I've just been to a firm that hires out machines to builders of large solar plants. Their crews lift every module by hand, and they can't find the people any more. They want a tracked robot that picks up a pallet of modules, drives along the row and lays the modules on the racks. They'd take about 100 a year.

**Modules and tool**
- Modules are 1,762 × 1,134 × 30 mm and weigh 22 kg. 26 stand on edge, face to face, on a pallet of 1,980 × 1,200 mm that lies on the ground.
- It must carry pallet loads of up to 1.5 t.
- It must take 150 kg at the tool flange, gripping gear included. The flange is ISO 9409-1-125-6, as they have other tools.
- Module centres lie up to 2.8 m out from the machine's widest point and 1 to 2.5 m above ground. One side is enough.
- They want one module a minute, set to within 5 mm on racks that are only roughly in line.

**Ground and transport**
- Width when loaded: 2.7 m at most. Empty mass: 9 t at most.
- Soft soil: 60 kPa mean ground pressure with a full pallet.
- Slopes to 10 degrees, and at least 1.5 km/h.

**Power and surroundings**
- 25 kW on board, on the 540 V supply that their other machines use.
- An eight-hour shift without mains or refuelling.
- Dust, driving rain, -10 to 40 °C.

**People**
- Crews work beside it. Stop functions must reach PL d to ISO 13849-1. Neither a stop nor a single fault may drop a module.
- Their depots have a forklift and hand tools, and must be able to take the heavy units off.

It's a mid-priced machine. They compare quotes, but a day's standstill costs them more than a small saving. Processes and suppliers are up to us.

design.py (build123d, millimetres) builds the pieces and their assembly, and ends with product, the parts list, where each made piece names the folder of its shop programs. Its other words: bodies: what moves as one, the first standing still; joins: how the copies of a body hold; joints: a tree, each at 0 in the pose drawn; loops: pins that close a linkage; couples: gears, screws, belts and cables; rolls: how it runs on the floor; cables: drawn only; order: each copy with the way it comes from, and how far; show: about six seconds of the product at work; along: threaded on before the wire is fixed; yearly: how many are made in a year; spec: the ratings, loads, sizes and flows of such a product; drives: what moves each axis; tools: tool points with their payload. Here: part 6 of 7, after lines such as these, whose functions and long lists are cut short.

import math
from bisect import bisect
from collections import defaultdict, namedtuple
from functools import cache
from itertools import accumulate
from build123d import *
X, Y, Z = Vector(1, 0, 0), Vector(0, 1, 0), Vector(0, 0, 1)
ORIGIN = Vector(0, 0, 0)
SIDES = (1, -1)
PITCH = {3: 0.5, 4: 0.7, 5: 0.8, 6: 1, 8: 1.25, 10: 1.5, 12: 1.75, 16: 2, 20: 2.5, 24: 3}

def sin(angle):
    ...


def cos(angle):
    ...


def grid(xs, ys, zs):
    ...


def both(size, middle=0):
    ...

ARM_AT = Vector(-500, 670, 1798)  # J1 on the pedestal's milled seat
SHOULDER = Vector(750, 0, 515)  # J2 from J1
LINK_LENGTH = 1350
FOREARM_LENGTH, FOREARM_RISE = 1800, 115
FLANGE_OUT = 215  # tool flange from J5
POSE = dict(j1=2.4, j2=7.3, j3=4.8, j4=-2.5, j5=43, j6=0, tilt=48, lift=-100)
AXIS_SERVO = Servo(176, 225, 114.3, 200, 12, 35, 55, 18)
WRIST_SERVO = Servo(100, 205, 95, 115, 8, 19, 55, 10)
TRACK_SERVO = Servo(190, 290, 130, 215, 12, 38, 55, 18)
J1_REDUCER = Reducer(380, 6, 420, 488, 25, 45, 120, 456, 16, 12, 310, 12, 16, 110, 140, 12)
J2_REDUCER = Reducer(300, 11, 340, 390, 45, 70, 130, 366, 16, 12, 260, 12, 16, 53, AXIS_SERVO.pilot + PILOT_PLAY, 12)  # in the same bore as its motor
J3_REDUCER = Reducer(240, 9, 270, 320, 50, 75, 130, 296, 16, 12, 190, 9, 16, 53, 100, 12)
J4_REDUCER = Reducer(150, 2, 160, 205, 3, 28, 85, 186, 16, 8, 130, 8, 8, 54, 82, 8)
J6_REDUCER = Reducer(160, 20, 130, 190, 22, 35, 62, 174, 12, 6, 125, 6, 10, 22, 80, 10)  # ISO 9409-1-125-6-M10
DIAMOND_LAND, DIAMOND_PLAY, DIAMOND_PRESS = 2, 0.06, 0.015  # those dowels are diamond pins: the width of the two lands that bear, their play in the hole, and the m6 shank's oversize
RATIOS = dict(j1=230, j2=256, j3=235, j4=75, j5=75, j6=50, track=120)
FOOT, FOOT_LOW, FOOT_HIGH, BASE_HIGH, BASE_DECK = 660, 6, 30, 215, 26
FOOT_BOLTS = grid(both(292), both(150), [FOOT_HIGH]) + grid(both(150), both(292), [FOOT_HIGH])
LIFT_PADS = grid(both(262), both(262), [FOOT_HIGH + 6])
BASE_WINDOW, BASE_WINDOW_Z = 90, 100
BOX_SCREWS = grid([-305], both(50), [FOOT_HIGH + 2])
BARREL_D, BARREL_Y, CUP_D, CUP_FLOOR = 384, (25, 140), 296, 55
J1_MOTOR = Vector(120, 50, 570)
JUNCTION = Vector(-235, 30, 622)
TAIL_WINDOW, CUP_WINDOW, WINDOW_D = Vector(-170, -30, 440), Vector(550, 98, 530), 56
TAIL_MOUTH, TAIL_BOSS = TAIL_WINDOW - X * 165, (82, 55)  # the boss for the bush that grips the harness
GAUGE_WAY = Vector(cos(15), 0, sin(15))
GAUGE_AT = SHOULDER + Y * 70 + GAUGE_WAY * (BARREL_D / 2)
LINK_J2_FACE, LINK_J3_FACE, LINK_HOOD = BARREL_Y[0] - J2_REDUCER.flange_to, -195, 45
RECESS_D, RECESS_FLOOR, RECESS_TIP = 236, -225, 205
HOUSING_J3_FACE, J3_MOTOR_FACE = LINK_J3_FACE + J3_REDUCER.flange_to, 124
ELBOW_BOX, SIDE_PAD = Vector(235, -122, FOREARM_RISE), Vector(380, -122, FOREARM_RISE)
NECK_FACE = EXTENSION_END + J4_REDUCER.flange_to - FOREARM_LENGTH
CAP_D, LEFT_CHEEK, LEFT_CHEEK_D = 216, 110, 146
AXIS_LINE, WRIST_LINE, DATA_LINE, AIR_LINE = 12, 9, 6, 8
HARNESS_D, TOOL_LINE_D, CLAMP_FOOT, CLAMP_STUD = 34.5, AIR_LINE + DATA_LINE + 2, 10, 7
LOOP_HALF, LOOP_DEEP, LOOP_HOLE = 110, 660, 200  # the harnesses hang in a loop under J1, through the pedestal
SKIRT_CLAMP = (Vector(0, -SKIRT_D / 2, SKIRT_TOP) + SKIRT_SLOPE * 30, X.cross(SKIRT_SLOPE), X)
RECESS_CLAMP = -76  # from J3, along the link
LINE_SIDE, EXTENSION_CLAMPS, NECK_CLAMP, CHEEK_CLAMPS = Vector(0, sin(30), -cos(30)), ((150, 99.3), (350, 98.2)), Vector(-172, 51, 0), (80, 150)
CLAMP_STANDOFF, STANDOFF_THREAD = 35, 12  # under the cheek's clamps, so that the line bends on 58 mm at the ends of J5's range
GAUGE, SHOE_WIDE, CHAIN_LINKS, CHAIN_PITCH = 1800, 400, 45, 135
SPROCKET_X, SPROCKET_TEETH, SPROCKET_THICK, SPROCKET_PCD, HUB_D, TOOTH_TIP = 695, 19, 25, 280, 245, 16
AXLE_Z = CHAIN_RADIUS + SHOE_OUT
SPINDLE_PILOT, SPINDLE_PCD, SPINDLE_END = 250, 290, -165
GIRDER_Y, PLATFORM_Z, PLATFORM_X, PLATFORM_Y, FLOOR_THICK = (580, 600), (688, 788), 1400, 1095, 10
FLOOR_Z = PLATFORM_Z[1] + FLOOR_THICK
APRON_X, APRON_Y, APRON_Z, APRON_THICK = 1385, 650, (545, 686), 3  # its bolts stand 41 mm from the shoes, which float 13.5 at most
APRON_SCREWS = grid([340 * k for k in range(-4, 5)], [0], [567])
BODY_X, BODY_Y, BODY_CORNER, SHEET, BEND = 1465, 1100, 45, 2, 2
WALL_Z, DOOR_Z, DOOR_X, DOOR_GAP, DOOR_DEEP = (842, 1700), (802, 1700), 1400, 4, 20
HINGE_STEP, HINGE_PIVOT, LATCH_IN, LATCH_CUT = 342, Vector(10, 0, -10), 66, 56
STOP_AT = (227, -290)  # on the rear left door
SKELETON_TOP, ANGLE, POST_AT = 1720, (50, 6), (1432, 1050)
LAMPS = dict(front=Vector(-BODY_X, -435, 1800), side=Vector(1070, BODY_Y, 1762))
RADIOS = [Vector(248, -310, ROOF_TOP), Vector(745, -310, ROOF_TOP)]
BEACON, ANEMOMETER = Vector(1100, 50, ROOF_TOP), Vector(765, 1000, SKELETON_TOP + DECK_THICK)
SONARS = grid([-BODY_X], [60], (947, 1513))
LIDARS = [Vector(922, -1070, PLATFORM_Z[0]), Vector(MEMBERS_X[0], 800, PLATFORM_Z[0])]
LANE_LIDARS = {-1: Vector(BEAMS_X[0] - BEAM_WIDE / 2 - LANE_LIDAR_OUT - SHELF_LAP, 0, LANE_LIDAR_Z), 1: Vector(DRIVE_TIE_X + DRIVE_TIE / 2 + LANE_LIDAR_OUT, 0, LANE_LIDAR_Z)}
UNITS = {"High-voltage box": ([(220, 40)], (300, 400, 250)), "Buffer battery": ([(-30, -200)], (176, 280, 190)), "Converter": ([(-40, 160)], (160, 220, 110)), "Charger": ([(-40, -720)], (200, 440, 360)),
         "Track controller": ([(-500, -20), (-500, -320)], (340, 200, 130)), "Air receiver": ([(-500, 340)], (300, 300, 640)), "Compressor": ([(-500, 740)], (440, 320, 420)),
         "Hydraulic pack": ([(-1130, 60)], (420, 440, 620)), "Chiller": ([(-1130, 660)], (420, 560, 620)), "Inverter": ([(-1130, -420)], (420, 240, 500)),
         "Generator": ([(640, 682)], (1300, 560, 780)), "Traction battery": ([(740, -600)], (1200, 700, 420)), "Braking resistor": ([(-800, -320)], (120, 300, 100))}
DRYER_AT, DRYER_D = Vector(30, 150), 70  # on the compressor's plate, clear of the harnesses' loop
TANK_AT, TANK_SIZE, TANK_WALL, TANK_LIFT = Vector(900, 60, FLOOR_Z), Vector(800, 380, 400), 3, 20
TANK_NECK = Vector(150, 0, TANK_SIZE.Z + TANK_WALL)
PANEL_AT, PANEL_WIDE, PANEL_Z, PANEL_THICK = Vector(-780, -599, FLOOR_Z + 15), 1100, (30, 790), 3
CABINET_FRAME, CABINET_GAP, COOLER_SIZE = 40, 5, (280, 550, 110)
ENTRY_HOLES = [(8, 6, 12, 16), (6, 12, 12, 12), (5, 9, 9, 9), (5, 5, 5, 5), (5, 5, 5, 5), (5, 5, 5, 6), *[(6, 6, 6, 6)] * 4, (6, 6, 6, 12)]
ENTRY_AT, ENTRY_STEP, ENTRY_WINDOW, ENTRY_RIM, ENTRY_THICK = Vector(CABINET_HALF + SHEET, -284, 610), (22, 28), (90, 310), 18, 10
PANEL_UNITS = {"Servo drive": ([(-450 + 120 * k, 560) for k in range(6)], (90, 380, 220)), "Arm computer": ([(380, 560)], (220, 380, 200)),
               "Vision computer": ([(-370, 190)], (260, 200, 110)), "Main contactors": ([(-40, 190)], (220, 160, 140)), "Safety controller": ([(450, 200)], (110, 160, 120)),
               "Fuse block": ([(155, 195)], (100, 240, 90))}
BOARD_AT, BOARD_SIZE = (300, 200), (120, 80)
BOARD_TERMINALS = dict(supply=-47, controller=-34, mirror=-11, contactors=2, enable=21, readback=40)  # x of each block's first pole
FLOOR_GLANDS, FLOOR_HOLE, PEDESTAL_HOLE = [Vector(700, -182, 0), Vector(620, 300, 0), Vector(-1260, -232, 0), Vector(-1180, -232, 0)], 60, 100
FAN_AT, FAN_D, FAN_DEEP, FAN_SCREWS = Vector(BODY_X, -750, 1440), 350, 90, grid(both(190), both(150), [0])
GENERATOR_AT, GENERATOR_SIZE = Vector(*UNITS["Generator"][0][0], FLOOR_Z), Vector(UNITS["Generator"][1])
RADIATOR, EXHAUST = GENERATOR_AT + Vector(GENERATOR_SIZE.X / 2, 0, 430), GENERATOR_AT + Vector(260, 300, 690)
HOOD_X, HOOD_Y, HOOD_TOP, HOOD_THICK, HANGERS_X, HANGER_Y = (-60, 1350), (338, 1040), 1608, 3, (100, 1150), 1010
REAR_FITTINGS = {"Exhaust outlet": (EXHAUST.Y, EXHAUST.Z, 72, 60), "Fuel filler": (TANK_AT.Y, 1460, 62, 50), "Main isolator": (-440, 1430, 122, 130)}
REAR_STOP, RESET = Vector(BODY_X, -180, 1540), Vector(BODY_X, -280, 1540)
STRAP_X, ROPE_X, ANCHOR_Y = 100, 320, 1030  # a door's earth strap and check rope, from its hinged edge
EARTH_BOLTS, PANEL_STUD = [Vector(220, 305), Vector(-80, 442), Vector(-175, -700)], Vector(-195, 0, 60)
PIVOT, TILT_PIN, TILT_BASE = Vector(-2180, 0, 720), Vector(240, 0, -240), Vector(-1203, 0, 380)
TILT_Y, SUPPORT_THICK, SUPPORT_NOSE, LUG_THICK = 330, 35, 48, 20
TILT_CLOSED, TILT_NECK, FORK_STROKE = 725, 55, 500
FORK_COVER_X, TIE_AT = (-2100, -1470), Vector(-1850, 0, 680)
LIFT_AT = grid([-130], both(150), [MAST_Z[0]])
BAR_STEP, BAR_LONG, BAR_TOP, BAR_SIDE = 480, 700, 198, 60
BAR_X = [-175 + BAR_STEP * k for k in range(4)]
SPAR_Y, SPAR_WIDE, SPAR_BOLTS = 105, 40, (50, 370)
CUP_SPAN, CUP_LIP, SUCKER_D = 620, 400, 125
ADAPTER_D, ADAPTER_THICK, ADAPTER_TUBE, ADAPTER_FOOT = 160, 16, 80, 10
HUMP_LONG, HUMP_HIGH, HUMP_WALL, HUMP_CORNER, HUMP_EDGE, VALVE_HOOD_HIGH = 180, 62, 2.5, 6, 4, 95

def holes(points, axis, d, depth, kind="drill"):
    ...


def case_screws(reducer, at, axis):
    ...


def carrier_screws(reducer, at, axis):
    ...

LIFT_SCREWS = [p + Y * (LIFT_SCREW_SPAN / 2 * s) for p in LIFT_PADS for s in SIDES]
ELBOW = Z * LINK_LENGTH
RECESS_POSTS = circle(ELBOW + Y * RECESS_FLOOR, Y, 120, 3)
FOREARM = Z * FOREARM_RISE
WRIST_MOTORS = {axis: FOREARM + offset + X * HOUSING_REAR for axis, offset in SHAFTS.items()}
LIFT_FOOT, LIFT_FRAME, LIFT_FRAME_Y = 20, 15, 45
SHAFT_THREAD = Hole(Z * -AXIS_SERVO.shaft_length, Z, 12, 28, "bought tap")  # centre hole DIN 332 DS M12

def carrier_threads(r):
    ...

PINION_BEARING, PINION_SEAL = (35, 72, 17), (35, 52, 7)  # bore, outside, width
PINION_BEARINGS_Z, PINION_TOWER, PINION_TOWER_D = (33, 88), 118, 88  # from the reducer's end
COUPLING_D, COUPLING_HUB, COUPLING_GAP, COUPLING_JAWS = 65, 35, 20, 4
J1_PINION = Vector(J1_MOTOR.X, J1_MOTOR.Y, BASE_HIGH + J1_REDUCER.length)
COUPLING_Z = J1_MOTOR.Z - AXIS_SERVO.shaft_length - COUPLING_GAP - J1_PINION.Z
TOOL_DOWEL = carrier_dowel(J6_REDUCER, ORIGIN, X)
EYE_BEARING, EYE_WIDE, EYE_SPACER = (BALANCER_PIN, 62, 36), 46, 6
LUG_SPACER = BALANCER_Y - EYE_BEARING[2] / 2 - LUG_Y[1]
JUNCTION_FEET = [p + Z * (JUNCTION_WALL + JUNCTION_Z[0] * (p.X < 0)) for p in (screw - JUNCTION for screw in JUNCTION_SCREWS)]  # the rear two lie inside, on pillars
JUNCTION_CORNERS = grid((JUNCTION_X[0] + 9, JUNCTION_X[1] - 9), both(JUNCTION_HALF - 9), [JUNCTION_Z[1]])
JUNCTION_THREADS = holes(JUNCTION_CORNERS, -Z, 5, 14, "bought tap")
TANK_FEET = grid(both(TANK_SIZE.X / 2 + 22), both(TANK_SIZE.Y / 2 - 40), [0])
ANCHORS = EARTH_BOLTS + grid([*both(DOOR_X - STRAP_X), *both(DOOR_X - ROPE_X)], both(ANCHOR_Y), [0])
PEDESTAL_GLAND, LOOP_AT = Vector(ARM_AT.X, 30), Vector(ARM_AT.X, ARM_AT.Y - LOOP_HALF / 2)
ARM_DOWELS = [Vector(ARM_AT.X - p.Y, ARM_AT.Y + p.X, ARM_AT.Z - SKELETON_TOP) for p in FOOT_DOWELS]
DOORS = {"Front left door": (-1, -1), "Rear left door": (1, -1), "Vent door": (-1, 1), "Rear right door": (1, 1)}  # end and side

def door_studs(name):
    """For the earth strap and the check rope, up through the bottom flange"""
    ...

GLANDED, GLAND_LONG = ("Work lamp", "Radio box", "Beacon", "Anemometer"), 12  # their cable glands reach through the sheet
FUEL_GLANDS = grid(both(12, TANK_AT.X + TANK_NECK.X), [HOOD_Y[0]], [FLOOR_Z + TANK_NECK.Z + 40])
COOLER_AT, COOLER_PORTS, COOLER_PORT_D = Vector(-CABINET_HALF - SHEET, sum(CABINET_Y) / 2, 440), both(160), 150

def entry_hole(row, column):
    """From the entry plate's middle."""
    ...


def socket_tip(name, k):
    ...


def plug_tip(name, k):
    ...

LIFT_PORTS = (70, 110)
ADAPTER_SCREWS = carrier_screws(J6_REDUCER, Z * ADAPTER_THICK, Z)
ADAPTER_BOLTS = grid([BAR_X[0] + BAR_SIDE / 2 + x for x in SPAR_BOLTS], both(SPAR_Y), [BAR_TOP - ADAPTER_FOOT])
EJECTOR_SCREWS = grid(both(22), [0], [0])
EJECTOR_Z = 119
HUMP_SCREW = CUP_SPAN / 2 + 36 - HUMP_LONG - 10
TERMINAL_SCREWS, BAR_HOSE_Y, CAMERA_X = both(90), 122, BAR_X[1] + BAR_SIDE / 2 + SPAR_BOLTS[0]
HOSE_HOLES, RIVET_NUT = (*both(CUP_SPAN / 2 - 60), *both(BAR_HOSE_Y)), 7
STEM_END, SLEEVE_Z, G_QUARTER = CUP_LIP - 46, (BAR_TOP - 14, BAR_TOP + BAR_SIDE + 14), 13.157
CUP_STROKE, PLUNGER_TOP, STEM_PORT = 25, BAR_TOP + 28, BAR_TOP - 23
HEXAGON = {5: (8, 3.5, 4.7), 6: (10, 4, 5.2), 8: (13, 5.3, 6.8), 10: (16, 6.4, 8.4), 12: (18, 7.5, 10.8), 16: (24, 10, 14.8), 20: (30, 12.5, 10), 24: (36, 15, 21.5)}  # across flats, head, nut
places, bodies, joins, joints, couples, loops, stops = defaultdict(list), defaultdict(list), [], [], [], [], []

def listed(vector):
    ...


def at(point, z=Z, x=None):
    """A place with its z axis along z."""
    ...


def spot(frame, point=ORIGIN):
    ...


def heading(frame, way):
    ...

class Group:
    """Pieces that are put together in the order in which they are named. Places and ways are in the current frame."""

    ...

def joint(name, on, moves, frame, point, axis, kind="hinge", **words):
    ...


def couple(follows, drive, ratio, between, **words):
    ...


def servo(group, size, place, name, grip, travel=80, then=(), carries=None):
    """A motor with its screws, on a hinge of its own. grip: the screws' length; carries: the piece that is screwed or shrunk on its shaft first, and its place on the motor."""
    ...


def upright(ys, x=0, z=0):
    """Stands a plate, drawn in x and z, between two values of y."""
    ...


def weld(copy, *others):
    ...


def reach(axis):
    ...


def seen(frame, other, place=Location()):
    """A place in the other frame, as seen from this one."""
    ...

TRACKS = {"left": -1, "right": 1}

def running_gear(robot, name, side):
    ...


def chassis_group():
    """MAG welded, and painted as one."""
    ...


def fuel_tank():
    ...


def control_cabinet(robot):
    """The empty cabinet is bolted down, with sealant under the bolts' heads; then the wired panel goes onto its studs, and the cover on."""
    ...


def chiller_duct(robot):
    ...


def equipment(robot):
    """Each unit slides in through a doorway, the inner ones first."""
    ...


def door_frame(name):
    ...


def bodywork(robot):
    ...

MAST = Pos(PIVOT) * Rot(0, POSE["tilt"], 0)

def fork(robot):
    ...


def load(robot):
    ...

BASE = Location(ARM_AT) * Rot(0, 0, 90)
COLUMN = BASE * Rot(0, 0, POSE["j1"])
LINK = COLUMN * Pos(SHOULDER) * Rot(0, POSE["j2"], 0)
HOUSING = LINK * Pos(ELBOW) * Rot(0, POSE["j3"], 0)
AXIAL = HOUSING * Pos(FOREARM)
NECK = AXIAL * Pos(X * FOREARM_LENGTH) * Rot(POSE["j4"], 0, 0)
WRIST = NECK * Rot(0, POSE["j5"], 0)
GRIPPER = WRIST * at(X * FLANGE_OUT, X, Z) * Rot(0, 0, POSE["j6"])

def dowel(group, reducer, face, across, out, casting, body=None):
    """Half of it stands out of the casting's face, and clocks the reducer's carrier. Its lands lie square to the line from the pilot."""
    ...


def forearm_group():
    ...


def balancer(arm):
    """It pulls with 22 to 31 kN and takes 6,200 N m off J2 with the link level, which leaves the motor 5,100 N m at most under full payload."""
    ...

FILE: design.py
def arm_group():
    arm = Group("arm", "column", COLUMN)
    arm.put("Column")
    dowel(arm, J2_REDUCER, SHOULDER + Y * BARREL_Y[0], X, -Y, "Column")
    arm.put("Harness clamp", at(*SKIRT_CLAMP), SKIRT_CLAMP[1], 20)
    arm.put("Gauge seat", at(GAUGE_AT, GAUGE_WAY), GAUGE_WAY, 20)
    arm.put("Window bush", at(CUP_WINDOW + X * 35, X), [X * 70, Y * 150], press="Column-1")
    arm.put("Tail bush", at(TAIL_MOUTH, X), -X, 120, press="Column-1")
    j1, motor = Pos(Z * BASE_HIGH), at(J1_MOTOR, Z, -X)
    pinion = at(J1_PINION, Z, -X) * Rot(0, 0, 180 / COUPLING_JAWS)
    bearings = [(f"Pinion bearing {part}", body, pinion * Pos(Z * z)) for z in PINION_BEARINGS_Z for part, body in (("inner", "j1 rotor"), ("outer", None))]
    reducer = Group("j1 reducer", "column", COLUMN)
    reducer.unit([("J1 reducer case", None), ("J1 reducer carrier", "frame", seen(COLUMN, BASE, j1)), ("J1 input gear", "j1 rotor", pinion), *bearings,
                  ("Pinion seal", None, pinion * Pos(Z * (PINION_TOWER - PINION_SEAL[2])))], j1)
    reducer.unit([("Coupling hub", "j1 rotor"), ("Coupling spider", "j1 rotor")], pinion * Pos(Z * COUPLING_Z), Z, 40)
    joins.append(["Coupling hub-1", "J1 input gear-1", "press"])
    arm.take(reducer, -Z, 320)
    arm.screws("Screw M12x40", case_screws(J1_REDUCER, Z * (BASE_HIGH + J1_REDUCER.flange_from), Z), -Z)
    servo(arm, "Axis", motor, "j1", 40, 160, carries=("Coupling hub", at(Z * -AXIS_SERVO.shaft_length, -Z)))
    arm.put("Junction box", Pos(JUNCTION), Z, 20)
    for piece, side in (("Screw M6x14", 1), ("Screw M6x35", -1)):
        arm.screws(piece, [JUNCTION + p for p in JUNCTION_FEET if p.X * side > 0], Z, then=[Z * 100])
    arm.put("Junction lid", Pos(JUNCTION), Z, 20)
    arm.screws("Button screw M5x16", [JUNCTION + p + Z * 6 for p in JUNCTION_CORNERS], Z)
    arm.on("frame", BASE)
    base = Group("arm base", "frame", BASE)
    base.put("Arm base")
    dowel(base, J1_REDUCER, Z * BASE_HIGH, X, Z, "Arm base")
    arm.take(base, -Z, 40)
    arm.screws("Screw M16x55", carrier_screws(J1_REDUCER, Z * (BASE_HIGH - BASE_DECK), Z), -Z)
    arm.put("Base connection box", way=-X, travel=80)
    arm.screws("Screw M8x25", [p + Z * 4 for p in BOX_SCREWS], Z)
    link = Group("link", "link", LINK)
    link.put("Link")
    dowel(link, J3_REDUCER, ELBOW + Y * LINK_J3_FACE, Z, Y, "Link")
    j2, motor = at(Y * BARREL_Y[0], -Y), at(SHOULDER + Y * CUP_FLOOR, Y, -X)
    link.unit([("J2 reducer case", None), ("J2 reducer carrier", "column", seen(LINK, COLUMN, Pos(SHOULDER) * j2))], j2, Y, 80)
    link.screws("Screw M12x45", case_screws(J2_REDUCER, Y * (BARREL_Y[0] - J2_REDUCER.flange_from), Y), Y)
    arm.on("column", COLUMN)
    arm.take(link, -Y, 120)
    arm.screws("Screw M16x55", carrier_screws(J2_REDUCER, SHOULDER + Y * CUP_FLOOR, Y), Y)
    servo(arm, "Axis", motor, "j2", 40, 300, carries=("J2 input gear", Location()))
    balancer(arm)
    arm.on("link", LINK)
    arm.take(forearm_group(), Y, 120)
    arm.screws("Screw M16x55", carrier_screws(J3_REDUCER, ELBOW + Y * RECESS_FLOOR, Y), -Y)
    arm.put("Cover spacer", [at(p, -Y) for p in RECESS_POSTS], -Y, 130)
    cover = Group("recess cover", "link", LINK * at(ELBOW + Y * (RECESS_FLOOR - 20), -Y))
    sheet = cover.put("Recess cover")
    cover.put("Clinch nut", at(Y * RECESS_CLAMP, -Z), -Z, 20, press=sheet)
    cover.put("Harness clamp", at((0, RECESS_CLAMP, 2), Z, Y), Z, 20)
    arm.take(cover, -Y, 110)
    arm.screws("Button screw M6x30", [p - Y * 22 for p in RECESS_POSTS], -Y)
    joint("j1", "frame", "column", COLUMN, Z * BASE_HIGH, Z, range=reach("j1"))
    joint("j2", "column", "link", LINK, ORIGIN, Y, range=reach("j2"))
    joint("j3", "link", "forearm", HOUSING, Y * LINK_J3_FACE, Y, range=reach("j3"))
    couple("j1 rotor", "j1", RATIOS["j1"], ["J1 input gear-1", "J1 reducer carrier-1"], unit=True)
    couple("j2 rotor", "j2", -RATIOS["j2"], ["J2 input gear-1", "J2 reducer case-1"], unit=True)
    return arm


# Gripper


def gripper_group():
    gripper = Group("gripper", "gripper", GRIPPER)
    level, spars = BAR_TOP + BAR_SIDE / 2, []
    for x in BAR_X:
        bar = gripper.put("Gripper bar", at((x, -BAR_LONG / 2, level), Y, -X), *((X, 20) if spars else ()), weld=spars)
        if x != BAR_X[-1]:
            spars = gripper.put("Gripper spar", [at((x + BAR_SIDE / 2, y, level), X, Y) for y in both(SPAR_Y)], X, 20, weld=bar)
    stems, camera_screws = grid(BAR_X, both(CUP_SPAN / 2), [0]), grid([CAMERA_X], both(SPAR_Y), [BAR_TOP])
    gripper.put("Bolt sleeve", [Pos(p.X, p.Y, BAR_TOP) for p in (*ADAPTER_BOLTS, *camera_screws)], -Z, 60)  # the sleeves keep the screws from crushing the tubes
    gripper.put("Stem sleeve", [Pos(p + Z * BAR_TOP) for p in stems], -Z, 60)
    for k, x in enumerate(BAR_X):
        bar = f"Gripper bar-{k + 1}"
        gripper.put("Rivet nut", [Pos(x, y, BAR_TOP) for y in (*both(HUMP_SCREW), *(TERMINAL_SCREWS if k == 0 else ()))], -Z, 20, crimp=bar)
        gripper.put("Hose grommet", [at((x, y, BAR_TOP + 3), -Z) for y in HOSE_HOLES], -Z, 20, snap=bar)
    adapter = Group("adapter", "gripper", GRIPPER)
    flange = adapter.put("Adapter flange")
    tube = adapter.put("Adapter tube", Pos(Z * ADAPTER_THICK), Z, 20, weld=flange)
    foot = adapter.put("Adapter foot", Pos(Z * (BAR_TOP - ADAPTER_FOOT)), Z, 20, weld=tube)
    for piece, s in (("Long gusset", 1), ("Short gusset", -1)):
        adapter.put(piece, at((ADAPTER_TUBE / 2 * s, -4 * s, BAR_TOP - ADAPTER_FOOT), Y * s, X * s), X * s, 220, weld=[tube, foot])
    adapter.put("Dowel 10x20", at(TOOL_DOWEL + Z * J6_REDUCER.dowel, -Z), -Z, 20, press=flange)
    gripper.take(adapter, -Z, 20)
    gripper.screws("Screw M8x80", ADAPTER_BOLTS, -Z)
    gripper.screws("Nut M8", [(p.X, p.Y, BAR_TOP + BAR_SIDE) for p in ADAPTER_BOLTS], Z)
    cups = {f"cup {k + 1}": p for k, p in enumerate(stems)}
    for cup, p in cups.items():
        gripper.unit([("Cup stem", None), ("Cup rod", cup)], at(p, Z, X * math.copysign(1, p.Y)), Z, 110)
        joint(cup, "gripper", cup, GRIPPER, p + Z * SLEEVE_Z[1], -Z, "slide", range=[0, CUP_STROKE], holds_by="load")  # the module pushes it in, and its spring back onto the stop
    gripper.screws("Nut M20", [p + Z * BAR_TOP for p in stems], -Z)
    gripper.put("Nut M20", [Pos(p + Z * (BAR_TOP + BAR_SIDE)) for p in stems], Z, 110)
    for cup, p in cups.items():
        gripper.put("Suction cup", Pos(p + Z * STEM_END), Z, 20, cup)
    gripper.put("Stem cover", [at(p + Z * BAR_TOP, -Z, X * -math.copysign(1, p.Y)) for p in stems], -Z, 50)
    gripper.screws("Button screw M5x12", grid(BAR_X, both(HUMP_SCREW), [BAR_TOP - HUMP_WALL]), -Z)
    for k, x in enumerate(BAR_X):
        for s in SIDES:
            gripper.put("Tube plug", at((x, BAR_LONG / 2 * s, level), Y * s), Y * s, 20, press=f"Gripper bar-{k + 1}")
    gripper.put("Valve terminal", at((BAR_X[0], 0, BAR_TOP), -Z), -Z, 20)
    gripper.put("Valve hood", at((BAR_X[0], 0, BAR_TOP - 3), -Z), -Z, 100)
    gripper.screws("Button screw M5x16", grid([BAR_X[0]], TERMINAL_SCREWS, [BAR_TOP - 3 - SHEET]), -Z)
    gripper.put("Camera", Pos(CAMERA_X, 0, BAR_TOP + BAR_SIDE), Z, 20)
    gripper.screws("Screw M8x70", camera_screws, -Z)
    return gripper


def whole_robot():
    robot = Group("robot", "frame")
    chassis, posts = chassis_group()
    for name, (end, side) in DOORS.items():
        chassis.on("frame", door_frame(name))
        for k in (-1, 0, 1):
            weld(chassis.unit([("Hinge hook", None), ("Hinge leaf", name.lower())], Pos(Y * (HINGE_STEP * k)), Z, 80)[0], posts[end, side])
    robot.steps += chassis.steps
    for p in FLOOR_GLANDS:
        robot.put("Floor grommet", Pos(p + Z * PLATFORM_Z[1]), Z, 30, snap="Right floor-1" if p.Y > 0 else "Left floor-1")
    robot.put("Cable entry", Pos(PEDESTAL_GLAND + Z * SKELETON_TOP), Z, 100, snap="Pedestal plate-1")
    robot.put("Loop collar", Pos(LOOP_AT + Z * SKELETON_TOP), Z, 100, snap="Pedestal plate-1")
    for name, side in TRACKS.items():
        robot.put("Apron", upright((APRON_Y * side, (APRON_Y + APRON_THICK) * side)), Y * side, 500)
        robot.screws("Bolt M8x16", [p + Y * ((APRON_Y + APRON_THICK) * side) for p in APRON_SCREWS], Y * side)
        running_gear(robot, name, side)
    for s in SIDES:
        robot.screws("Bolt M6x10", [p + Z * FLOOR_Z for p in ANCHORS if p.Y * s > 0], Z, then=[Z * 30, Y * (1000 * s)])
    robot.take(fuel_tank(), [Z * 20, Y * 1300], 0)
    robot.screws("Bolt M10x16", [TANK_AT + p + Z * TANK_WALL for p in TANK_FEET], Z)
    equipment(robot)
    chiller_duct(robot)
    control_cabinet(robot)
    fork(robot)
    robot.on("frame", Location())
    robot.put("Dowel 16x40", [Pos(p + Z * (SKELETON_TOP - 20)) for p in ARM_DOWELS], Z, 30, press="Pedestal plate-1")
    robot.take(arm_group(), Z, 100)
    robot.on("frame", BASE)
    for s in SIDES:
        robot.screws("Bolt M24x70", [p for p in FOOT_BOLTS if p.Y * s > 0], Z, then=[Z * 20, Y * (1500 * s)])
    for k, p in enumerate(LIFT_PADS):
        bracket = Group(f"lifting bracket {k + 1}", "frame", BASE * at(p, Z, Y * -math.copysign(1, p.X)))  # open toward the arm's side
        foot = bracket.put("Lifting foot")
        bracket.put("Lifting bracket", upright([LIFT_FRAME_Y]), Z, 20, weld=foot)
        robot.take(bracket, [Z * 20, Y * math.copysign(200, p.Y)], 0)
    for s in SIDES:
        robot.screws("Screw M12x35", [p + Z * LIFT_FOOT for p in LIFT_SCREWS if p.Y * s > 0], Z, then=[Z * 16, Y * (1900 * s)])
    robot.on("gripper", GRIPPER)
    robot.take(gripper_group(), Z, 40)
    for p in ADAPTER_SCREWS:
        robot.put("Screw M10x30", Pos(p), [Z * 31, Vector(p.X, p.Y) * 3])
    for s in SIDES:
        place = at((0, ADAPTER_TUBE / 2 * s, EJECTOR_Z), Y * s)
        robot.put("Vacuum generator", place, Y * s, 100)
        robot.screws("Screw M5x50", [spot(place, p + Z * 44) for p in EJECTOR_SCREWS], Y * s)
    bodywork(robot)
    load(robot)
    return robot


robot = whole_robot()


# ---------------------------------------------------------------- cables and hoses
# Plugs, hose ends and the ties along each run are left out

cables = []
WORLD, ORANGE, BLUE, GREY_CABLE = Location(), "#d8661c rubber", "#2a55c0 rubber", "#6a6d70 rubber"
VALVES = Vector(-1260, -60, FLOOR_Z + 420)  # the top of the hydraulic pack's valve block
TRAY_Z, FRONT_Y = 1630, -905  # the cables' level under the roof, and their plane in front of the control panel
ARM_FEED = 16  # four cores of 10 mm2 for the arm's 38 A, behind a 50 A breaker


def rounded(d, corners):
    """Points and headings along a way whose corners are rounded to four diameters."""
    corners = [Vector(p) for p in corners]
    legs = [b - a for a, b in zip(corners, corners[1:])]
    rooms = [leg.length * (0.49 if 0 < k < len(legs) - 1 else 0.98) for k, leg in enumerate(legs)]
    marks = [(corners[0], legs[0])]
    for k, (a, b) in enumerate(zip(legs, legs[1:])):
        cut = min(4 * d * math.tan(math.radians(max(a.get_angle(b), 30)) / 2), rooms[k], rooms[k + 1])
        marks += [(corners[k + 1] - a.normalized() * cut, a), (corners[k + 1] + b.normalized() * cut, b)]
    return [*marks, (corners[-1], legs[-1])]


Coil = namedtuple("Coil", "x pitch radius angles")  # loose turns about x; at angle 0 they pass x on the +y side


def wound(coil):
    return [(Vector(coil.x + coil.pitch * a / 360, coil.radius * cos(a), coil.radius * sin(a)), Vector(coil.pitch / math.tau, -coil.radius * sin(a), coil.radius * cos(a))) for a in coil.angles]


def cable(d, *runs, finish="black rubber"):
    """Each run is a body, its frame, and the corners of the way on it, or a coil. Between runs the cable hangs free."""
    through = [[body, spot(frame, p), heading(frame, way.normalized())] for body, frame, path in runs for p, way in (wound(path) if isinstance(path, Coil) else rounded(d, path))]
    cables.append({"d": d, "finish": finish, "through": through})


def fixed(d, *corners, finish="black rubber"):
    cable(d, ("frame", WORLD, corners), finish=finish)


def steps(start, *moves):
    """Corners from a point: each move gives new values, such as dict(z=900)."""
    corners = [Vector(start)]
    for move in moves:
        corners.append(Vector(*(move.get(axis, value) for axis, value in zip("xyz", corners[-1]))))
    return corners


def plug(name, k, z=TRAY_Z, copy=0):
    """From a socket of a unit on the floor up to z."""
    return steps(Vector(*UNITS[name][0][copy], FLOOR_Z) + plug_tip(name, k), dict(z=z))


def socket(name, k, copy=0, across=0, y=FRONT_Y):
    """From a socket of a unit on the panel, out to y."""
    (x, z), tip = PANEL_UNITS[name][0][copy], socket_tip(name, k)
    return steps(PANEL_AT + Vector(x + across, -tip.Z, z + tip.Y), dict(y=y))


def terminal(name, y=FRONT_Y):
    """From a terminal of the relay board, down and out to y."""
    tip = PANEL_AT + Vector(BOARD_AT[0] + BOARD_TERMINALS[name] + 4, -13, BOARD_AT[1] - BOARD_SIZE[1] / 2 + 1)
    return steps(tip, dict(z=tip.Z - 50), dict(y=y))


def through_entry(start, row, column):
    """From a socket or terminal in the cabinet, out through its hole in the entry plate."""
    d, across = ENTRY_HOLES[row][column], entry_hole(row, column)
    hole = PANEL_AT + ENTRY_AT + Vector(0, across.X, across.Y)
    slant = 8 * d * (abs(hole.Z - start[0].Z) < 8 * d)
    return steps(start[0], dict(y=hole.Y), dict(x=start[0].X + slant, z=hole.Z), dict(x=hole.X + 48 + ENTRY_STEP[0] * column))


def from_cabinet(start, hole, end, finish="black rubber"):
    """A cable through the entry plate's hole of that number, behind the cabinet to the level of end's last point, and along end to its first."""
    row, column = divmod(hole, len(ENTRY_HOLES[0]))
    way = through_entry(start, row, column)
    way += steps(way[-1], dict(y=-250 - 7 * hole), dict(z=end[-1].Z))[1:]
    square = min(abs(end[-1].X - way[-1].X), abs(end[-1].Y - way[-1].Y)) > 100
    fixed(ENTRY_HOLES[row][column], *way, *([(end[-1].X, way[-1].Y, end[-1].Z)] if square else []), *end[::-1], finish=finish)


def isolator_lead(across, up, x):
    """From a terminal on the main isolator's back, forward to x."""
    y, z, _, deep = REAR_FITTINGS["Main isolator"]
    return steps((BODY_X - deep, y + across, z + up), dict(x=x))


def fan_lead(across):
    return steps(FAN_AT + Vector(-FAN_DEEP, across, 0), dict(x=1300), dict(z=TRAY_Z))


def motor_sockets(motor, place):
    """The tips of a motor's power and signal sockets."""
    return [Vector(spot(place, (motor.flange * x, 0, motor.length * z))) for x, z in ((0.66, 0.51), (0.52, 0.925))]


def generator_lead(y):
    """From the generator's terminal box, out at the hood's open end and up."""
    return steps(GENERATOR_AT + Vector(-480, y, 620), dict(z=1500), dict(x=HOOD_X[0] - 40), dict(z=TRAY_Z))


def supply_cables():
    link = lambda d, a, b, *between, finish=ORANGE: fixed(d, *a, *((x, y, a[-1].Z) for x, y in between), *b[::-1], finish=finish)

    def pair(d, a, b, *between, finish=ORANGE):
        """Plus and minus as single cores, side by side."""
        way = [*a, *(Vector(x, y, a[-1].Z) for x, y in between), *b[::-1]]
        for s in SIDES:
            aside = Vector(s, s, s) * (0.4 * d)
            first, last = (tip + aside - aside.project_to_line(out - tip) for tip, out, *_ in (a, b))
            fixed(d, first, *(p + aside for p in way[1:-1]), last, finish=finish)

    box, chiller = lambda k, z: plug("High-voltage box", k, z), lambda x, y, z: steps((x, y, FLOOR_Z + 620), dict(z=z))
    link(16, generator_lead(-40), plug("Charger", 2), finish="black rubber")
    # Battery and charger each pass two of the isolator's four poles.
    low, high = (REAR_FITTINGS["Main isolator"][1] + up for up in (-30, 30))
    pair(11, plug("Traction battery", 3, low), isolator_lead(-30, -30, 875))
    pair(11, isolator_lead(30, -30, 310), box(2, low))
    link(14, plug("Charger", 0, high), isolator_lead(-30, 30, 1100), (1100, -810))
    link(14, isolator_lead(30, 30, 310), box(5, high))
    for k, end in enumerate((generator_lead(20), plug("Charger", 1), box(8, TRAY_Z))):  # its auxiliary contacts
        start = isolator_lead(8 * k - 4, 0, 1250 - 12 * k)
        link(5, [*start, Vector(start[-1].X, start[-1].Y, TRAY_Z)], end, (end[-1].X, start[-1].Y), finish="yellow rubber")
    pair(9, box(0, 1480), plug("Inverter", 3, 1480), (130, -180), (-995, -180))
    link(12, box(3, 1240), plug("Track controller", 2, 1240), (0, -130), (-310, -130))
    link(12, box(1, 1260), plug("Track controller", 2, 1260, 1), (220, -365))
    link(12, box(6, 1220), plug("Converter", 1, 1220))
    link(10, box(7, 1500), chiller(-1000, 500, 1500), (-1000, 130))
    pair(11, plug("Converter", 0, 1170), plug("Buffer battery", 4, 1170), finish="red rubber")
    from_cabinet(socket("Main contactors", 0), 3, plug("Inverter", 2, 1520))
    link(12, plug("Inverter", 0, 1540), steps((-1070, 130, FLOOR_Z + 620), dict(z=1540)), finish="black rubber")
    link(10, plug("Inverter", 1, 1580), steps((-700, 740, FLOOR_Z + 270), dict(z=1580), dict(y=-230)), finish="black rubber")
    for k in (0, 1):  # coolant, out and back
        battery = plug("Traction battery", k, 1530 + 40 * k)
        link(14, chiller(-960, 440 - 40 * k, battery[-1].Z), battery, (-960, 260), (battery[-1].X, 260), finish=BLUE)
        cooler = steps(PANEL_AT + COOLER_AT + Vector(-30 - 30 * k, 60, COOLER_SIZE[1] / 2), dict(z=1595))
        link(14, cooler, chiller(-1270, 500 + 50 * k, 1595), (cooler[-1].X, 500 + 50 * k), finish=BLUE)
    for p in FUEL_GLANDS:  # fuel, out and back
        fixed(8, (p.X, TANK_AT.Y + 28, p.Z), (p.X, GENERATOR_AT.Y - 160, p.Z))
    y, z, _, deep = REAR_FITTINGS["Fuel filler"]
    fixed(50, *steps(TANK_AT + TANK_NECK + Z * 70, dict(z=z - 30), dict(x=BODY_X - deep, z=z)))  # filler hose, through which the tank also breathes
    fixed(45, *steps(EXHAUST, dict(x=BODY_X - REAR_FITTINGS["Exhaust outlet"][3])), finish="stainless steel")  # lagged exhaust hose
    fixed(12, *steps(Vector(*UNITS["Compressor"][0][0], FLOOR_Z + UNITS["Compressor"][1][2]) + DRYER_AT, dict(z=1540), dict(x=-360, y=740), dict(x=-500, y=340), dict(z=FLOOR_Z + 640)), finish=BLUE)
    from_cabinet(socket("Fuse block", 6), 2, plug("Buffer battery", 1, 1100), "red rubber")
    link(8, plug("Buffer battery", 0), fan_lead(20), (1300, -290), finish="red rubber")
    for k in (0, 1):
        start, end = plug("Buffer battery", 2 + k, 1140 + 50 * k), plug("Track controller", 1, 1140 + 50 * k, k)
        link(6, start, end, (end[-1].X, start[-1].Y), finish="red rubber")


def panel_cables():
    hop = lambda d, a, b, finish="black rubber": fixed(d, *a, *b[::-1], finish=finish)
    drives = range(len(PANEL_UNITS["Servo drive"][0]))
    chains = ((socket("Main contactors", 1), ARM_FEED, "black rubber"), (socket("Arm computer", 2), 6, GREY_CABLE), (terminal("enable"), 5, "yellow rubber"), (socket("Fuse block", 5), 8, "red rubber"))
    for row, (source, d, finish) in enumerate(chains):  # from drive to drive: 380 V, bus, safe torque off, and 24 V for logic and brakes
        hop(d, source, socket("Servo drive", row, drives[-1], 11), finish)
        for k in drives[1:]:
            hop(d, socket("Servo drive", row, k, -11, FRONT_Y + 15), socket("Servo drive", row, k - 1, 11, FRONT_Y + 15), finish)
    for k in drives[1:]:  # their DC links, which share the braking resistor
        hop(12, socket("Servo drive", 5, k, -11, FRONT_Y + 15), socket("Servo drive", 5, k - 1, 11, FRONT_Y + 15), ORANGE)
    from_cabinet(socket("Servo drive", 5, drives[-1], 11), 43, plug("Braking resistor", 0, 1300), ORANGE)
    cooler = steps(PANEL_AT + COOLER_AT + Vector(20 - COOLER_SIZE[2], -40, COOLER_PORTS[1]), dict(x=PANEL_AT.X - 520), dict(y=FRONT_Y))
    for k, end in enumerate((terminal("supply"), socket("Safety controller", 0), socket("Vision computer", 0), cooler, socket("Arm computer", 0))):
        hop(6, socket("Fuse block", k), end, "red rubber")
    hop(6, socket("Arm computer", 1, y=FRONT_Y - 20), socket("Vision computer", 1, 0, 50, FRONT_Y - 20), GREY_CABLE)
    for k, name in enumerate(("contactors", "mirror")):
        hop(5, terminal(name, -850 + 20 * k), socket("Main contactors", k, 0, 40, -850 + 20 * k), "yellow rubber")
    for k, name in enumerate(("controller", "readback")):
        hop(5, terminal(name, -820 + 20 * k), socket("Safety controller", 1, 0, 12 - 24 * k, -820 + 20 * k), "yellow rubber")
    hop(5, socket("Safety controller", 2, y=-880), socket("Vision computer", 0, 0, 40, -880), GREY_CABLE)
    from_cabinet(terminal("enable"), 8, steps(VALVES + X * 30, dict(z=TRAY_Z)), "yellow rubber")
    for k in (0, 1):
        from_cabinet(socket("Vision computer", 1, 0, 20 * k), 12 + k, plug("Track controller", 0, TRAY_Z - 20, k), GREY_CABLE)
        from_cabinet(terminal("enable"), 14 + k, plug("Track controller", 3, TRAY_Z - 10, k), "yellow rubber")
    stop_input = lambda k: socket("Safety controller", 3, 0, 12 * k - 18)
    auxiliary = isolator_lead(-12, 0, 1262)
    from_cabinet(stop_input(0), 22, [*auxiliary, Vector(auxiliary[-1].X, auxiliary[-1].Y, TRAY_Z + 20)], "yellow rubber")
    for k, tip in ((1, REAR_STOP - X * 47), (2, RESET - X * 40)):
        from_cabinet(stop_input(k), 22 + k, steps(tip, dict(x=1380 - 10 * k), dict(z=TRAY_Z + 20)), "yellow rubber")
    way = through_entry(stop_input(3), 6, 1)
    way += steps(way[-1], dict(z=TRAY_Z + 20), dict(x=1330), dict(z=1450), dict(y=-940))[1:]
    cable(6, ("rear left door", door_frame("Rear left door"), steps((*STOP_AT, -47), dict(z=-75), dict(x=120))), ("frame", WORLD, way[::-1]), finish="yellow rubber")


def body_cables():
    """Each fitting and unit has a line of its own to the vehicle computer."""
    below = lambda p, z=TRAY_Z: steps(p, dict(z=z))
    ends = [steps(LAMPS["front"] + X * GLAND_LONG, dict(x=-1380), dict(z=TRAY_Z)), steps(LAMPS["side"] - Y * GLAND_LONG, dict(y=1000), dict(x=1200), dict(z=TRAY_Z)),
            *(below(p - Z * GLAND_LONG) for p in (*RADIOS, BEACON, ANEMOMETER)), below(VALVES), plug("High-voltage box", 4), plug("Traction battery", 2), generator_lead(80), fan_lead(-20),
            *(steps(p + X * 40, dict(x=-1385 + 10 * k), dict(z=TRAY_Z)) for k, p in enumerate(SONARS))]
    gland, (rear, front) = FLOOR_GLANDS[0] + Y * -14, LIDARS
    ends.append(steps(rear + Vector(0, 40, -24), dict(y=-900), dict(z=480), dict(x=gland.X + 14, y=gland.Y + 8), dict(z=TRAY_Z)))
    ends.append(steps(front + Vector(0, -43, -24), dict(y=725), dict(x=-1425), dict(y=645), dict(z=488), dict(x=front.X), dict(y=200), dict(z=660), dict(x=FLOOR_GLANDS[2].X - 20, y=FLOOR_GLANDS[2].Y), dict(z=TRAY_Z)))
    for lidar, hole, z in zip(LANE_LIDARS.values(), (FLOOR_GLANDS[3] + X * 20, FLOOR_GLANDS[0] + Vector(10, 16)), (660, 500)):
        ends.append(steps(lidar + Vector(0, -43, -24), dict(y=-100), dict(z=z), dict(x=hole.X, y=hole.Y), dict(z=TRAY_Z)))
    for k, end in enumerate(ends):
        from_cabinet(socket("Vision computer", 2, 0, 60 - 7.5 * k), 26 + k, end, GREY_CABLE)
    for k, end in enumerate((below(RADIOS[0] - Z * GLAND_LONG), below(VALVES - X * 30), *ends[-4:])):  # the remote's stop, the fork's position, and the four lidars' stop outputs
        from_cabinet(socket("Safety controller", 4, 0, 20 - 8 * k), 16 + k, end, "yellow rubber")
    for k, side in enumerate((1, -1)):
        gland = FLOOR_GLANDS[1 - k]
        for n, (d, tip) in enumerate(zip((12, 7), motor_sockets(TRACK_SERVO, at((SPROCKET_X, side * (GAUGE / 2 + SPINDLE_END), AXLE_Z), Y * -side, Z)))):
            start, top = plug("Track controller", 5 - n, 1290 + 20 * n + 40 * k, k)
            way = steps(top, dict(y=FLOOR_GLANDS[0].Y), *([dict(x=440), dict(y=gland.Y)] if side > 0 else []), dict(x=gland.X - 12 + 14 * n), dict(z=470))
            fixed(d, start, *way, (tip.X, tip.Y, 470), tip, finish=GREY_CABLE if n else ORANGE)


# The lift cylinders' lines lie on the support tie, and hang free from there to the mast just under its pivot, so that they need one length at every tilt
HOSE_ON_TIE, HOSE_ON_MAST = TIE_AT + Vector(-50, 0, 58), Vector(-30, 0, -70)


def oil_hoses():
    eye = Vector(spot(MAST, TILT_PIN))
    way = (eye - TILT_BASE).normalized()
    for (name, side), gland in zip(TRACKS.items(), FLOOR_GLANDS[2:]):
        barrel = at(TILT_BASE + Y * (TILT_Y * side), way.cross(-Y), way)
        # Two hoses and a sensor cable for each cylinder: diameter, and place in the floor's hole
        lines = ((12, -9, -9), (12, 9, -9), (12, -9, 9), (12, 9, 9), (5, 0, -20), (5, 0, 20))
        starts = [steps((VALVES.X + 28 * side + u, -140, 1100 + 18 * k), dict(y=gland.Y + v), dict(x=gland.X + u, z=950), dict(z=620 - 12 * k)) for k, (_, u, v) in enumerate(lines)]
        for k, x in ((0, TILT_NECK + 20), (1, TILT_CLOSED - TILT_NECK - 42), (4, TILT_NECK + 60)):
            cable(lines[k][0], ("frame", WORLD, [*starts[k], starts[k][-1] + Y * (145 * side + 187)]), (f"{name} tilt barrel", barrel, steps((x, 0, 47 if k < 4 else 37.5), dict(z=86), dict(y=70 * side))[::-1]))
        for k, z, out in ((2, LIFT_PORTS[0], 130), (3, LIFT_PORTS[1], 100), (5, 145, 70)):
            port, lane = LIFT_AT[0 if side > 0 else 1] + Vector(42 if k < 4 else 39, 0, z), Y * ((110 + 15 * k) * side)
            tie, mast = HOSE_ON_TIE + lane, HOSE_ON_MAST + lane
            under = steps((-1330, lane.Y, starts[k][-1].Z), dict(x=-1480))
            cable(lines[k][0], ("frame", WORLD, [*starts[k], *under, tie + X * 150, tie]), ("mast", MAST, [mast, mast - Z * 80, port + X * out, port]))


def earth_and_ropes():
    """Each door has an earth strap, and a wire rope that checks it at 95 degrees, before the hinges bottom. Their ring lugs are left out"""
    green, top = "#7fb52a rubber", Z * (FLOOR_Z + HEXAGON[6][1])
    for name, (end, side) in DOORS.items():
        studs, up = door_studs(name)
        for stud, (loop, finish) in zip(studs, ((90, green), (210, "stainless steel"))):
            tip, foot = stud + up * 16, Vector((DOOR_X - stud.X) * end, ANCHOR_Y * side) + top
            away, inward = X * -end, Y * -side
            cable(4, (name.lower(), door_frame(name), [tip, tip - Z * 20]), ("frame", WORLD, [foot + away * 40 - inward * 20, foot + away * loop - inward * 20, foot + away * loop + inward * 20, foot + away * 30 + inward * 20, foot]), finish=finish)
    box, generator, panel = (p + top for p in EARTH_BOLTS)
    fixed(8, *steps(box, dict(z=FLOOR_Z + 70), dict(y=236)), finish=green)
    fixed(8, *steps(generator, dict(z=FLOOR_Z + 70), dict(x=GENERATOR_AT.X - GENERATOR_SIZE.X / 2)), finish=green)
    way = through_entry([PANEL_AT + PANEL_STUD - Y * 13], 0, 0)
    fixed(8, *way, (panel.X, panel.Y, way[-1].Z), panel, finish=green)

def arm_cables():
    inlet = lambda y: Vector(spot(BASE, (-556, y, 150)))
    for k, hole in enumerate((5, 6, 7, 9, 10, 11)):
        across, aside = 13 * cos(60 * k), 13 * sin(60 * k)
        from_cabinet(socket("Servo drive", 4, k), hole, steps(inlet(0) + Vector(across, 0, aside), dict(y=PEDESTAL_GLAND.Y - aside), dict(z=TRAY_Z + aside)))
    rise = lambda y, z: steps(inlet(y), dict(y=PEDESTAL_GLAND.Y + 20), dict(x=PEDESTAL_GLAND.X - 0.38 * y, y=PEDESTAL_GLAND.Y, z=ARM_AT.Z + 20), dict(z=z))
    for k, hole, y in ((3, 1, -88), (4, 4, -72)):  # the encoders' bus and the tool's
        from_cabinet(socket("Arm computer", k), hole, rise(y, TRAY_Z - 20), GREY_CABLE)
    fixed(AIR_LINE, *steps((-500, 322, FLOOR_Z + 620), dict(y=200)), *rise(80, FLOOR_Z + 620)[::-1], finish=BLUE)

    # From the base's box each harness drops through the pedestal, and rises free on J1's axis. J1's 165 degrees fall on 1.8 m, or on 1.1 m from the loop's bottom: 150 a metre at most.
    foot = lambda y: ("frame", BASE, steps((-516, y, BASE_WINDOW_Z), dict(x=-LOOP_HALF), dict(z=-LOOP_DEEP), dict(x=LOOP_HALF), dict(z=-420), dict(x=0, z=-160), dict(z=-80)))
    cable(HARNESS_D, foot(19), ("column", COLUMN, steps((0, 19, 370), dict(z=490), dict(x=JUNCTION.X - 8, y=JUNCTION.Y + 4), dict(z=JUNCTION.Z + 96))))
    # The second harness passes through the axes of J2 and J3 too, so that it only twists and bends there, and needs the same length in every pose.
    held, recess = SKIRT_CLAMP[0] + SKIRT_CLAMP[1] * (CLAMP_FOOT + HARNESS_D / 2), RECESS_FLOOR - 22 - CLAMP_FOOT - HARNESS_D / 2
    skirt = steps((0, -19, 330), dict(z=TAIL_WINDOW.Z), dict(x=-226, y=TAIL_WINDOW.Y), dict(x=-446), dict(y=held.Y - 12, z=held.Z), dict(x=-200, y=held.Y), dict(x=90), dict(x=260, y=-338, z=385), dict(x=440))
    beam = steps((0, -338, 0), dict(x=40, z=80), dict(x=0, y=-295, z=300), dict(y=-300, z=900), dict(y=recess, z=1150), dict(z=LINK_LENGTH - 27), dict(y=recess - 27, z=LINK_LENGTH + 4))
    box = ELBOW_BOX + Vector(0, -52, -30)
    cable(HARNESS_D, foot(-19), ("column", COLUMN, skirt), ("link", LINK, beam), ("forearm", HOUSING, steps(box, dict(y=-378), dict(x=127, z=95))[::-1]))
    for d, tip, z in zip((AXIS_LINE, DATA_LINE), motor_sockets(AXIS_SERVO, at(J1_MOTOR, Z, -X)), (685, 705)):
        start = Vector(JUNCTION.X + 36, tip.Y, z)
        cable(d, ("column", COLUMN, [start, tip] if abs(z - tip.Z) < 1 else [start, start + X * 60, tip - X * 60, tip]))
    power, signal = motor_sockets(AXIS_SERVO, at(SHOULDER + Y * CUP_FLOOR, Y, -X))
    inside = lambda y, z: steps(JUNCTION + Vector(18, y, 96), dict(z=power.Z + y - 8), dict(x=0, y=125), dict(x=300), dict(x=520, y=CUP_WINDOW.Y, z=z))
    cable(AXIS_LINE, ("column", COLUMN, [*inside(8, power.Z), (power.X + 12, CUP_WINDOW.Y, power.Z), power + Vector(12, -0.11 * AXIS_SERVO.length, 0)]))
    cable(DATA_LINE, ("column", COLUMN, [*inside(-12, power.Z + 32), (618, CUP_WINDOW.Y, power.Z + 32), (618, signal.Y, signal.Z), signal]))

    outlet = lambda k, y: steps(ELBOW_BOX + Vector(18 * k - 27, y, -85), dict(z=-50 + y / 2 + 15))
    motors = [motor_sockets(AXIS_SERVO, at(Y * J3_MOTOR_FACE, Y, -X)), *(motor_sockets(WRIST_SERVO, at(p, -X, -Z if axis == "J4" else Z)) for axis, p in WRIST_MOTORS.items())]
    for k, tips in enumerate(motors):
        for n, (d, tip) in enumerate(zip((WRIST_LINE if k else AXIS_LINE, DATA_LINE), tips)):
            y, low = 140 + 13 * k, -135 - 12 * n
            start = outlet(k, -28 + 14 * n)
            rest = ([dict(x=tip.X - 55), dict(y=tip.Y), dict(z=tip.Z)] if k == 0 else [dict(x=tip.X), dict(y=tip.Y)] if k == 1 else [dict(x=tip.X + 6 * (-1) ** k), dict(z=tip.Z + 20 * k), dict(x=tip.X, y=tip.Y)])
            cable(d, ("forearm", HOUSING, [*start, *steps(start[-1], dict(y=y), dict(x=130, z=low), *rest)[1:], tip]))


def tool_line():
    """One spiral line holds the gripper's 8 mm air tube and its bus

    Four loose turns of 78 mm radius round the neck take J4's 350 degrees each way, closing to 62 or opening to 104.
    Three round the adapter take J6's, closing from 88 to 67 or opening to 128. The line crosses J5 on its axis."""
    over = CLAMP_FOOT + TOOL_LINE_D / 2
    along = steps(ELBOW_BOX - FOREARM + Vector(42, -20, -60), dict(x=330), dict(x=370, y=-100, z=-145), dict(x=450, y=20))
    along += [X * x + LINE_SIDE * r for x, r in ((540, 138), (1050, 134), (1120, EXTENSION_CLAMPS[0][1] + over), (1405, EXTENSION_CLAMPS[1][1] + over))]
    cheek, pitch, coil = LEFT_CHEEK + 3 + CLAMP_STANDOFF + over, TOOL_LINE_D + 0.2, NECK_FACE + 22
    neck = steps(NECK_CLAMP + Y * over, dict(x=-145), dict(x=-25, y=cheek), dict(x=0))
    tool = steps((0, 88, 76), dict(x=-98), dict(y=10, z=BAR_TOP - 17), dict(x=BAR_X[0] + 26))
    cable(TOOL_LINE_D, ("forearm", AXIAL, along), ("forearm", AXIAL, Coil(FOREARM_LENGTH + coil, pitch, 122, [0])), ("forearm", AXIAL, Coil(FOREARM_LENGTH + coil, pitch, 78, range(120, 661, 90))),
          ("neck", NECK, Coil(coil, pitch, 78, range(750, 1381, 90))), ("neck", NECK, neck),
          ("wrist", WRIST, [(CHEEK_CLAMPS[0] - 8, cheek, 0), (CHEEK_CLAMPS[1] + 15, cheek, 0)]), ("wrist", WRIST, Coil(FLANGE_OUT + 21, pitch, 88, range(90, 541, 90))),
          ("gripper", WRIST * Rot(POSE["j6"], 0, 0), Coil(FLANGE_OUT + 21, pitch, 88, range(675, 1216, 90))), ("gripper", GRIPPER, tool), finish="#d4d5d4 rubber")


def gripper_hoses():
    run = lambda d, *corners, finish="black rubber": cable(d, ("gripper", GRIPPER, corners), finish=finish)
    for s in SIDES:
        valve, face = Vector(BAR_X[0] + 24, 55 * s, BAR_TOP - 60), ADAPTER_TUBE / 2 + 44
        run(8, valve, (-55, valve.Y, EJECTOR_Z + 18), finish=BLUE)  # suction: air to the nozzle
        run(6, *steps(valve - Y * (22 * s), dict(x=-128), dict(x=-80, y=72 * s, z=EJECTOR_Z - 10), dict(x=-55)), finish=BLUE)  # release: air to the blow-off port, between check valve and cups
        for k, x in enumerate(BAR_X):
            y, level, cup = (BAR_HOSE_Y + (8 * k - 8) * (k > 1)) * s, BAR_TOP + BAR_SIDE / 2, s * (-1) ** k  # neighbouring cups are on different circuits
            over = [dict(x=x + 4 * s, y=BAR_HOSE_Y * s)] if cup != s else []
            run(6, *steps((14 * k + 36, face * s, EJECTOR_Z + 10), dict(y=y), dict(z=BAR_TOP - 28), *over, dict(x=x, y=BAR_HOSE_Y * cup), dict(z=level), dict(y=(CUP_SPAN / 2 - 60) * cup), dict(z=STEM_PORT),
                          dict(y=(CUP_SPAN / 2 - 9) * cup)))
        run(4, valve - Z * 10, (-55, valve.Y, EJECTOR_Z + 4))  # the vacuum switch's line
    run(6, *steps((BAR_X[0] + 26, -30, BAR_TOP - 17), dict(x=BAR_X[0] + 60), dict(z=BAR_TOP - 60, y=-100), dict(y=-165), dict(z=BAR_TOP + BAR_SIDE + 30), dict(x=CAMERA_X - 100), dict(y=-60), dict(x=CAMERA_X - 35)))


for lay in (supply_cables, panel_cables, body_cables, oil_hoses, earth_and_ropes, arm_cables, tool_line, gripper_hoses):
    lay()

# ---------------------------------------------------------------- the pieces, made and bought

WHITE, BLACK, CHASSIS, GREY = "white paint", "black paint", "#26282a paint", "#62666a paint"
pieces = {}


def made(material, finish, *names):
    pieces.update({name: {"folder": name.lower().replace(" ", "_"), "material": material, "finish": finish} for name in names})


def threads(wanted):
    return [{"male": False, "d": h.d, "pitch": PITCH[h.d], "from": listed(h.at), "to": listed(h.at + h.axis * h.depth)} for h in wanted if "tap" in h.kind]


def bought(sold_as, finish, parts, material="steel", **words):
    """parts: each piece of the unit with its grams, or with (grams, tapped holes)."""
    for name, part in parts.items():
        grams, tapped = part if isinstance(part, tuple) else (part, [])
        pieces[name] = {"bought": sold_as, "material": material, "finish": finish, "grams": grams, **({"threads": threads(tapped)} if tapped else {}), **words}


made("ductile iron", BLACK, "Arm base")
made("ductile iron", WHITE, "Column", "Link", "Wrist neck")
made("aluminium A356", WHITE, "Arm housing", "Extension", "Wrist fork")
made("aluminium 6061-T6", WHITE, "Bearing plate", "Wrist cap")
made("aluminium 5052-H32", WHITE, "Belt cover", "Recess cover", "Valve hood")
made("alloy steel 42CrMo4", "steel", "J4 shaft", "Balancer pin")
made("structural steel S355", "steel", "Drive shaft", "Drive hub", "Drive stub")
made("bearing steel 100Cr6", "steel", "J5 shaft", "J6 shaft")
made("case-hardening steel 16MnCr5", "steel", "Wrist pinion", "J4 gear", "J5 gear", "J6 gear")
made("structural steel S355", BLACK, "Lifting bracket", "Lifting foot")
made("mild steel S235", "steel", "Bearing retainer")

for size, rating, grams in (("Axis", "5.5 kW 26 N m, 380 V, 4200 rpm at most", (14000, 6000, 3500, 900)), ("Wrist", "2.5 kW 8 N m, 380 V, 3700 rpm at most", (4400, 1750, 950, 300)),
                            ("Track", "12 kW 38 N m, 540 V, 3100 rpm", (24000, 10000, 5000, 1000))):
    bought(f"servo motor {rating}, with keyed shaft, 24 V brake and absolute encoder", BLACK, {f"{size} motor {part}": g for part, g in zip(("stator", "rotor", "brake", "encoder"), grams)})
pieces["Axis motor rotor"]["threads"] = threads([SHAFT_THREAD])
for axis, reducer, grams in (("J1", J1_REDUCER, (31000, 101000, 1400)), ("J2", J2_REDUCER, (20000, 49000, 1400)), ("J3", J3_REDUCER, (15000, 30000, 2600))):
    bought(f"cycloidal reducer {RATIOS[axis.lower()]}:1, {reducer.flange} mm, closed and filled with grease, with main bearings, lip seals and plugs", "#c9cbcc paint",
           {f"{axis} reducer case": grams[0], f"{axis} reducer carrier": (grams[1], carrier_threads(reducer)), f"{axis} input gear": grams[2]})
bought(pieces["J1 reducer case"]["bought"], "steel", {"Pinion bearing inner": 100, "Pinion bearing outer": 190})
bought(pieces["J1 reducer case"]["bought"], "black rubber", {"Pinion seal": 12}, "rubber FKM")
for name, finish, material, grams in (("Coupling hub", "aluminium", "aluminium", 260), ("Coupling spider", "red plastic", "TPU", 25)):
    bought("backlash-free plug-in jaw coupling 65 mm, 160 N m, keyed bores of 35 mm", finish, {name: grams}, material)
bought("hollow cycloidal reducer 75:1, 205 mm, with main bearings and seals", WHITE, {"J4 reducer case": 4500, "J4 reducer carrier": (6500, carrier_threads(J4_REDUCER)), "J4 input sleeve": 700})
bought("cycloidal reducer 75:1, 196 mm, with main bearings and seals", "steel", {"J5 reducer case": 2800, "J5 reducer carrier": 4200, "J5 input gear": 150})
bought("cycloidal reducer 50:1, 190 mm, with main bearings, seals and ISO 9409 flange", WHITE, {"J6 reducer case": 2200, "Tool flange": (5200, carrier_threads(J6_REDUCER)), "J6 input gear": 120})
# A gear maker supplies the case-hardened spiral mitres lapped, shimmed and greased in their cartridges. J5's, 54 mm across, carry 13 N m; J6's, 35 mm across, 11 N m.
bought("coaxial bevel gearbox 1:1, two stages, 90 mm cartridge", "steel", {"Bevel gearbox housing": 2400, "J5 bevel pinion": 160, "J5 bevel wheel": 210, "J6 bevel pinion": 70, "J6 bevel wheel": 180})
bought("bevel gearbox 1:1, 54 mm cartridge", "steel", {"Angle gearbox housing": 1000, "Angle gearbox input": 180, "Angle gearbox output": 45})
bought("timing pulley HTD 5M, 40 teeth, with two flanges, for 20 mm belt", "aluminium", {"Belt pulley": 170}, "aluminium")
bought("timing belt HTD 450-5M-20", "black rubber", {"Toothed belt": 37}, "rubber")
bought("belt tension roller 32 x 22 on an eccentric of 2.5 mm, with sealed ball bearings", "steel", {"Belt eccentric": 60, "Belt roller": 70})
bought("ball bearing 6003-2RS", "steel", {"Shaft bearing inner": 14, "Shaft bearing outer": 25})
bought("thin-section ball bearing 61818-2RS", "steel", {"Cheek bearing inner": 130, "Cheek bearing outer": 150})
bought("needle bearing HK 1712", "steel", {"J5 needle bearing": 12})
bought("needle bearing HK 3012", "steel", {"J4 needle bearing": 23})
bought("needle thrust bearing AXK 1730 with two AS washers", "steel", {"J5 thrust bearing": 12})
bought("needle thrust bearing AXK 3047 with two AS washers", "steel", {"J4 thrust bearing": 24})
for name, sold_as, grams in (("Stub seal", "shaft seal DIN 3760 A 20 x 30 x 7, FKM", 5), ("Tube seal", "shaft seal DIN 3760 A 45 x 62 x 8, FKM", 17),
                             ("J5 sealing ring", "lip seal G 17 x 23 x 3 for a needle bearing, FKM", 1), ("J4 sealing ring", "lip seal G 30 x 37 x 4 for a needle bearing, FKM", 2)):
    bought(sold_as, "black rubber", {name: grams}, "rubber FKM")
for d, grams in ((8, 5), (10, 10), (12, 16)):
    bought(f"diamond locating pin {d} x {2 * d}, hardened, with an m6 shank and a head of {d - DIAMOND_PLAY:g}", "steel", {f"Dowel {d}x{2 * d}": grams})
bought("spacer sleeve 17.1 x 22 x 6", "steel", {"Bearing spacer": 7})
bought("spacer sleeve 17.1 x 22 x 18", "steel", {"Pinion spacer": 21})
bought("shaft end washer 6.4 x 24 x 3", "steel", {"Pinion washer": 10})
bought("hexagon socket plug M10, coated with thread sealant", "zinc steel", {"Oil plug": 5})
bought("flat-head plug M16, with sealing ring", WHITE, {"Cap plug": 21})
bought("hinged clamp for NW 29 conduit, 34.5 mm, on an M6 stud", "black plastic", {"Harness clamp": 22}, "PA6")
bought("hinged clamp for a 16 mm line, on an M6 stud", "white plastic", {"Tool line clamp": 9}, "PA6")
bought(f"male-female hexagon standoff M6 x {CLAMP_STANDOFF} + {CLAMP_STUD}, 13 across flats, stainless", "stainless steel", {"Clamp standoff": (39, holes([Z * CLAMP_STANDOFF], -Z, 6, STANDOFF_THREAD, "bought tap"))},
       "stainless steel")
bought("mastering gauge seat with cap, on an M6 stud", "blackened steel", {"Gauge seat": 190})
bought("spacer sleeve 6.4 x 14 x 20", "aluminium", {"Cover spacer": 7}, "aluminium")
bought("shaft end washer 10.5 x 50 x 4", "zinc steel", {"End washer": 59})
bought("hydropneumatic balancer 60/32 x 480, three accumulators of 1.4 l at 110 bar, eyes with sealed roller bearings 35 x 62 x 36 and grease nipples", BLACK,
       {"Balancer cylinder": 33000, "Balancer rod": 7000, "Eye bearing inner": 170, "Eye bearing outer": 310})
for name, long in (("Eye spacer", EYE_SPACER), ("Lug spacer", LUG_SPACER)):
    bought(f"spacer sleeve 35.2 x 44 x {long:g}", "zinc steel", {name: round(4.3 * long)})
bought("robot connection box, motor, data and air sockets, IP65", BLACK, {"Base connection box": 6500}, "aluminium")
bought("distribution box for four motors, tool bus and air, with encoder board, IP65", BLACK, {"Elbow box": 900}, "aluminium")
bought("junction box with encoder board for two axes, gasketed lid and foot, IP65", BLACK, {"Junction box": (1900, JUNCTION_THREADS), "Junction lid": 520}, "aluminium")

made("structural steel S355", BLACK, "Track inner plate", "Track outer plate", "Track top plate", "Track bulkhead", "Guide bar", "Idler yoke", "Cross beam", "Fork support", "Support tie", "Cylinder lug",
     "Roller saddle", "Drive rim", "Motor skid", "Skid cheek", "Skid runner", "Drive tie", "Tie plate", "Lidar shelf")
made("steel C45", BLACK, "Sprocket")
made("mild steel S235", BLACK, "Adapter flange", "Adapter tube", "Adapter foot", "Long gusset", "Short gusset", "Tank shell", "Tank end", "Tank lid")
made("structural steel S355", CHASSIS, "Girder", "Side member", "Cross member", "Pedestal leg")
made("structural steel S355", WHITE, "Pedestal plate")
made("mild steel S235", CHASSIS, "Left floor", "Right floor", "Corner post", "Door stile", "Side rail", "End rail", "Roof rail", "Sill", "Kick plate", "Apron", "Apron boss")
made("steel DC01", WHITE, "Front wall", "Rear wall", *DOORS, "Main roof", "Rear lid", "Front gable", "Rear gable", "Lid gable", "Front deck", "Middle deck", "Duct half")
made("ASA", "white plastic", "Hatch")
made("steel DC01", "zinc steel", "Control panel")
made("steel DC01", "#b9bcbe paint", "Cabinet shell", "Cooler end", "Entry end", "Cabinet frame", "Cabinet cover")
made("steel DC01", BLACK, "Outlet plate", "Outlet half")
made("galvanised steel DX51D", "zinc steel", "Engine hood", "Hood hanger")
made("FR4", "green", "Stop relay board")
made("structural steel S355", GREY, "Mast back", "Mast channel", "Mast foot", "Mast lug", "Carriage bar", "Carriage upright", "Roller plate", "Lift lug", "Back post", "Post block", "Guard rod")
made("mild steel S235", "#9a9ea1 paint", "Guard plate", "Guard arm", "Guard gusset", "Side guard")
made("steel DC01", "#b9bcbe paint", "Fork cover")
made("alloy steel 42CrMo4", "steel", "Fork pin")
made("aluminium 6063-T6", "#d4d5d4 paint", "Gripper bar", "Gripper spar")
made("ASA", "white plastic", "Stem cover")

bought("track chain, 45 links of 135 mm pitch, with 400 mm triple-grouser shoes", BLACK, {"Track chain": 260000})
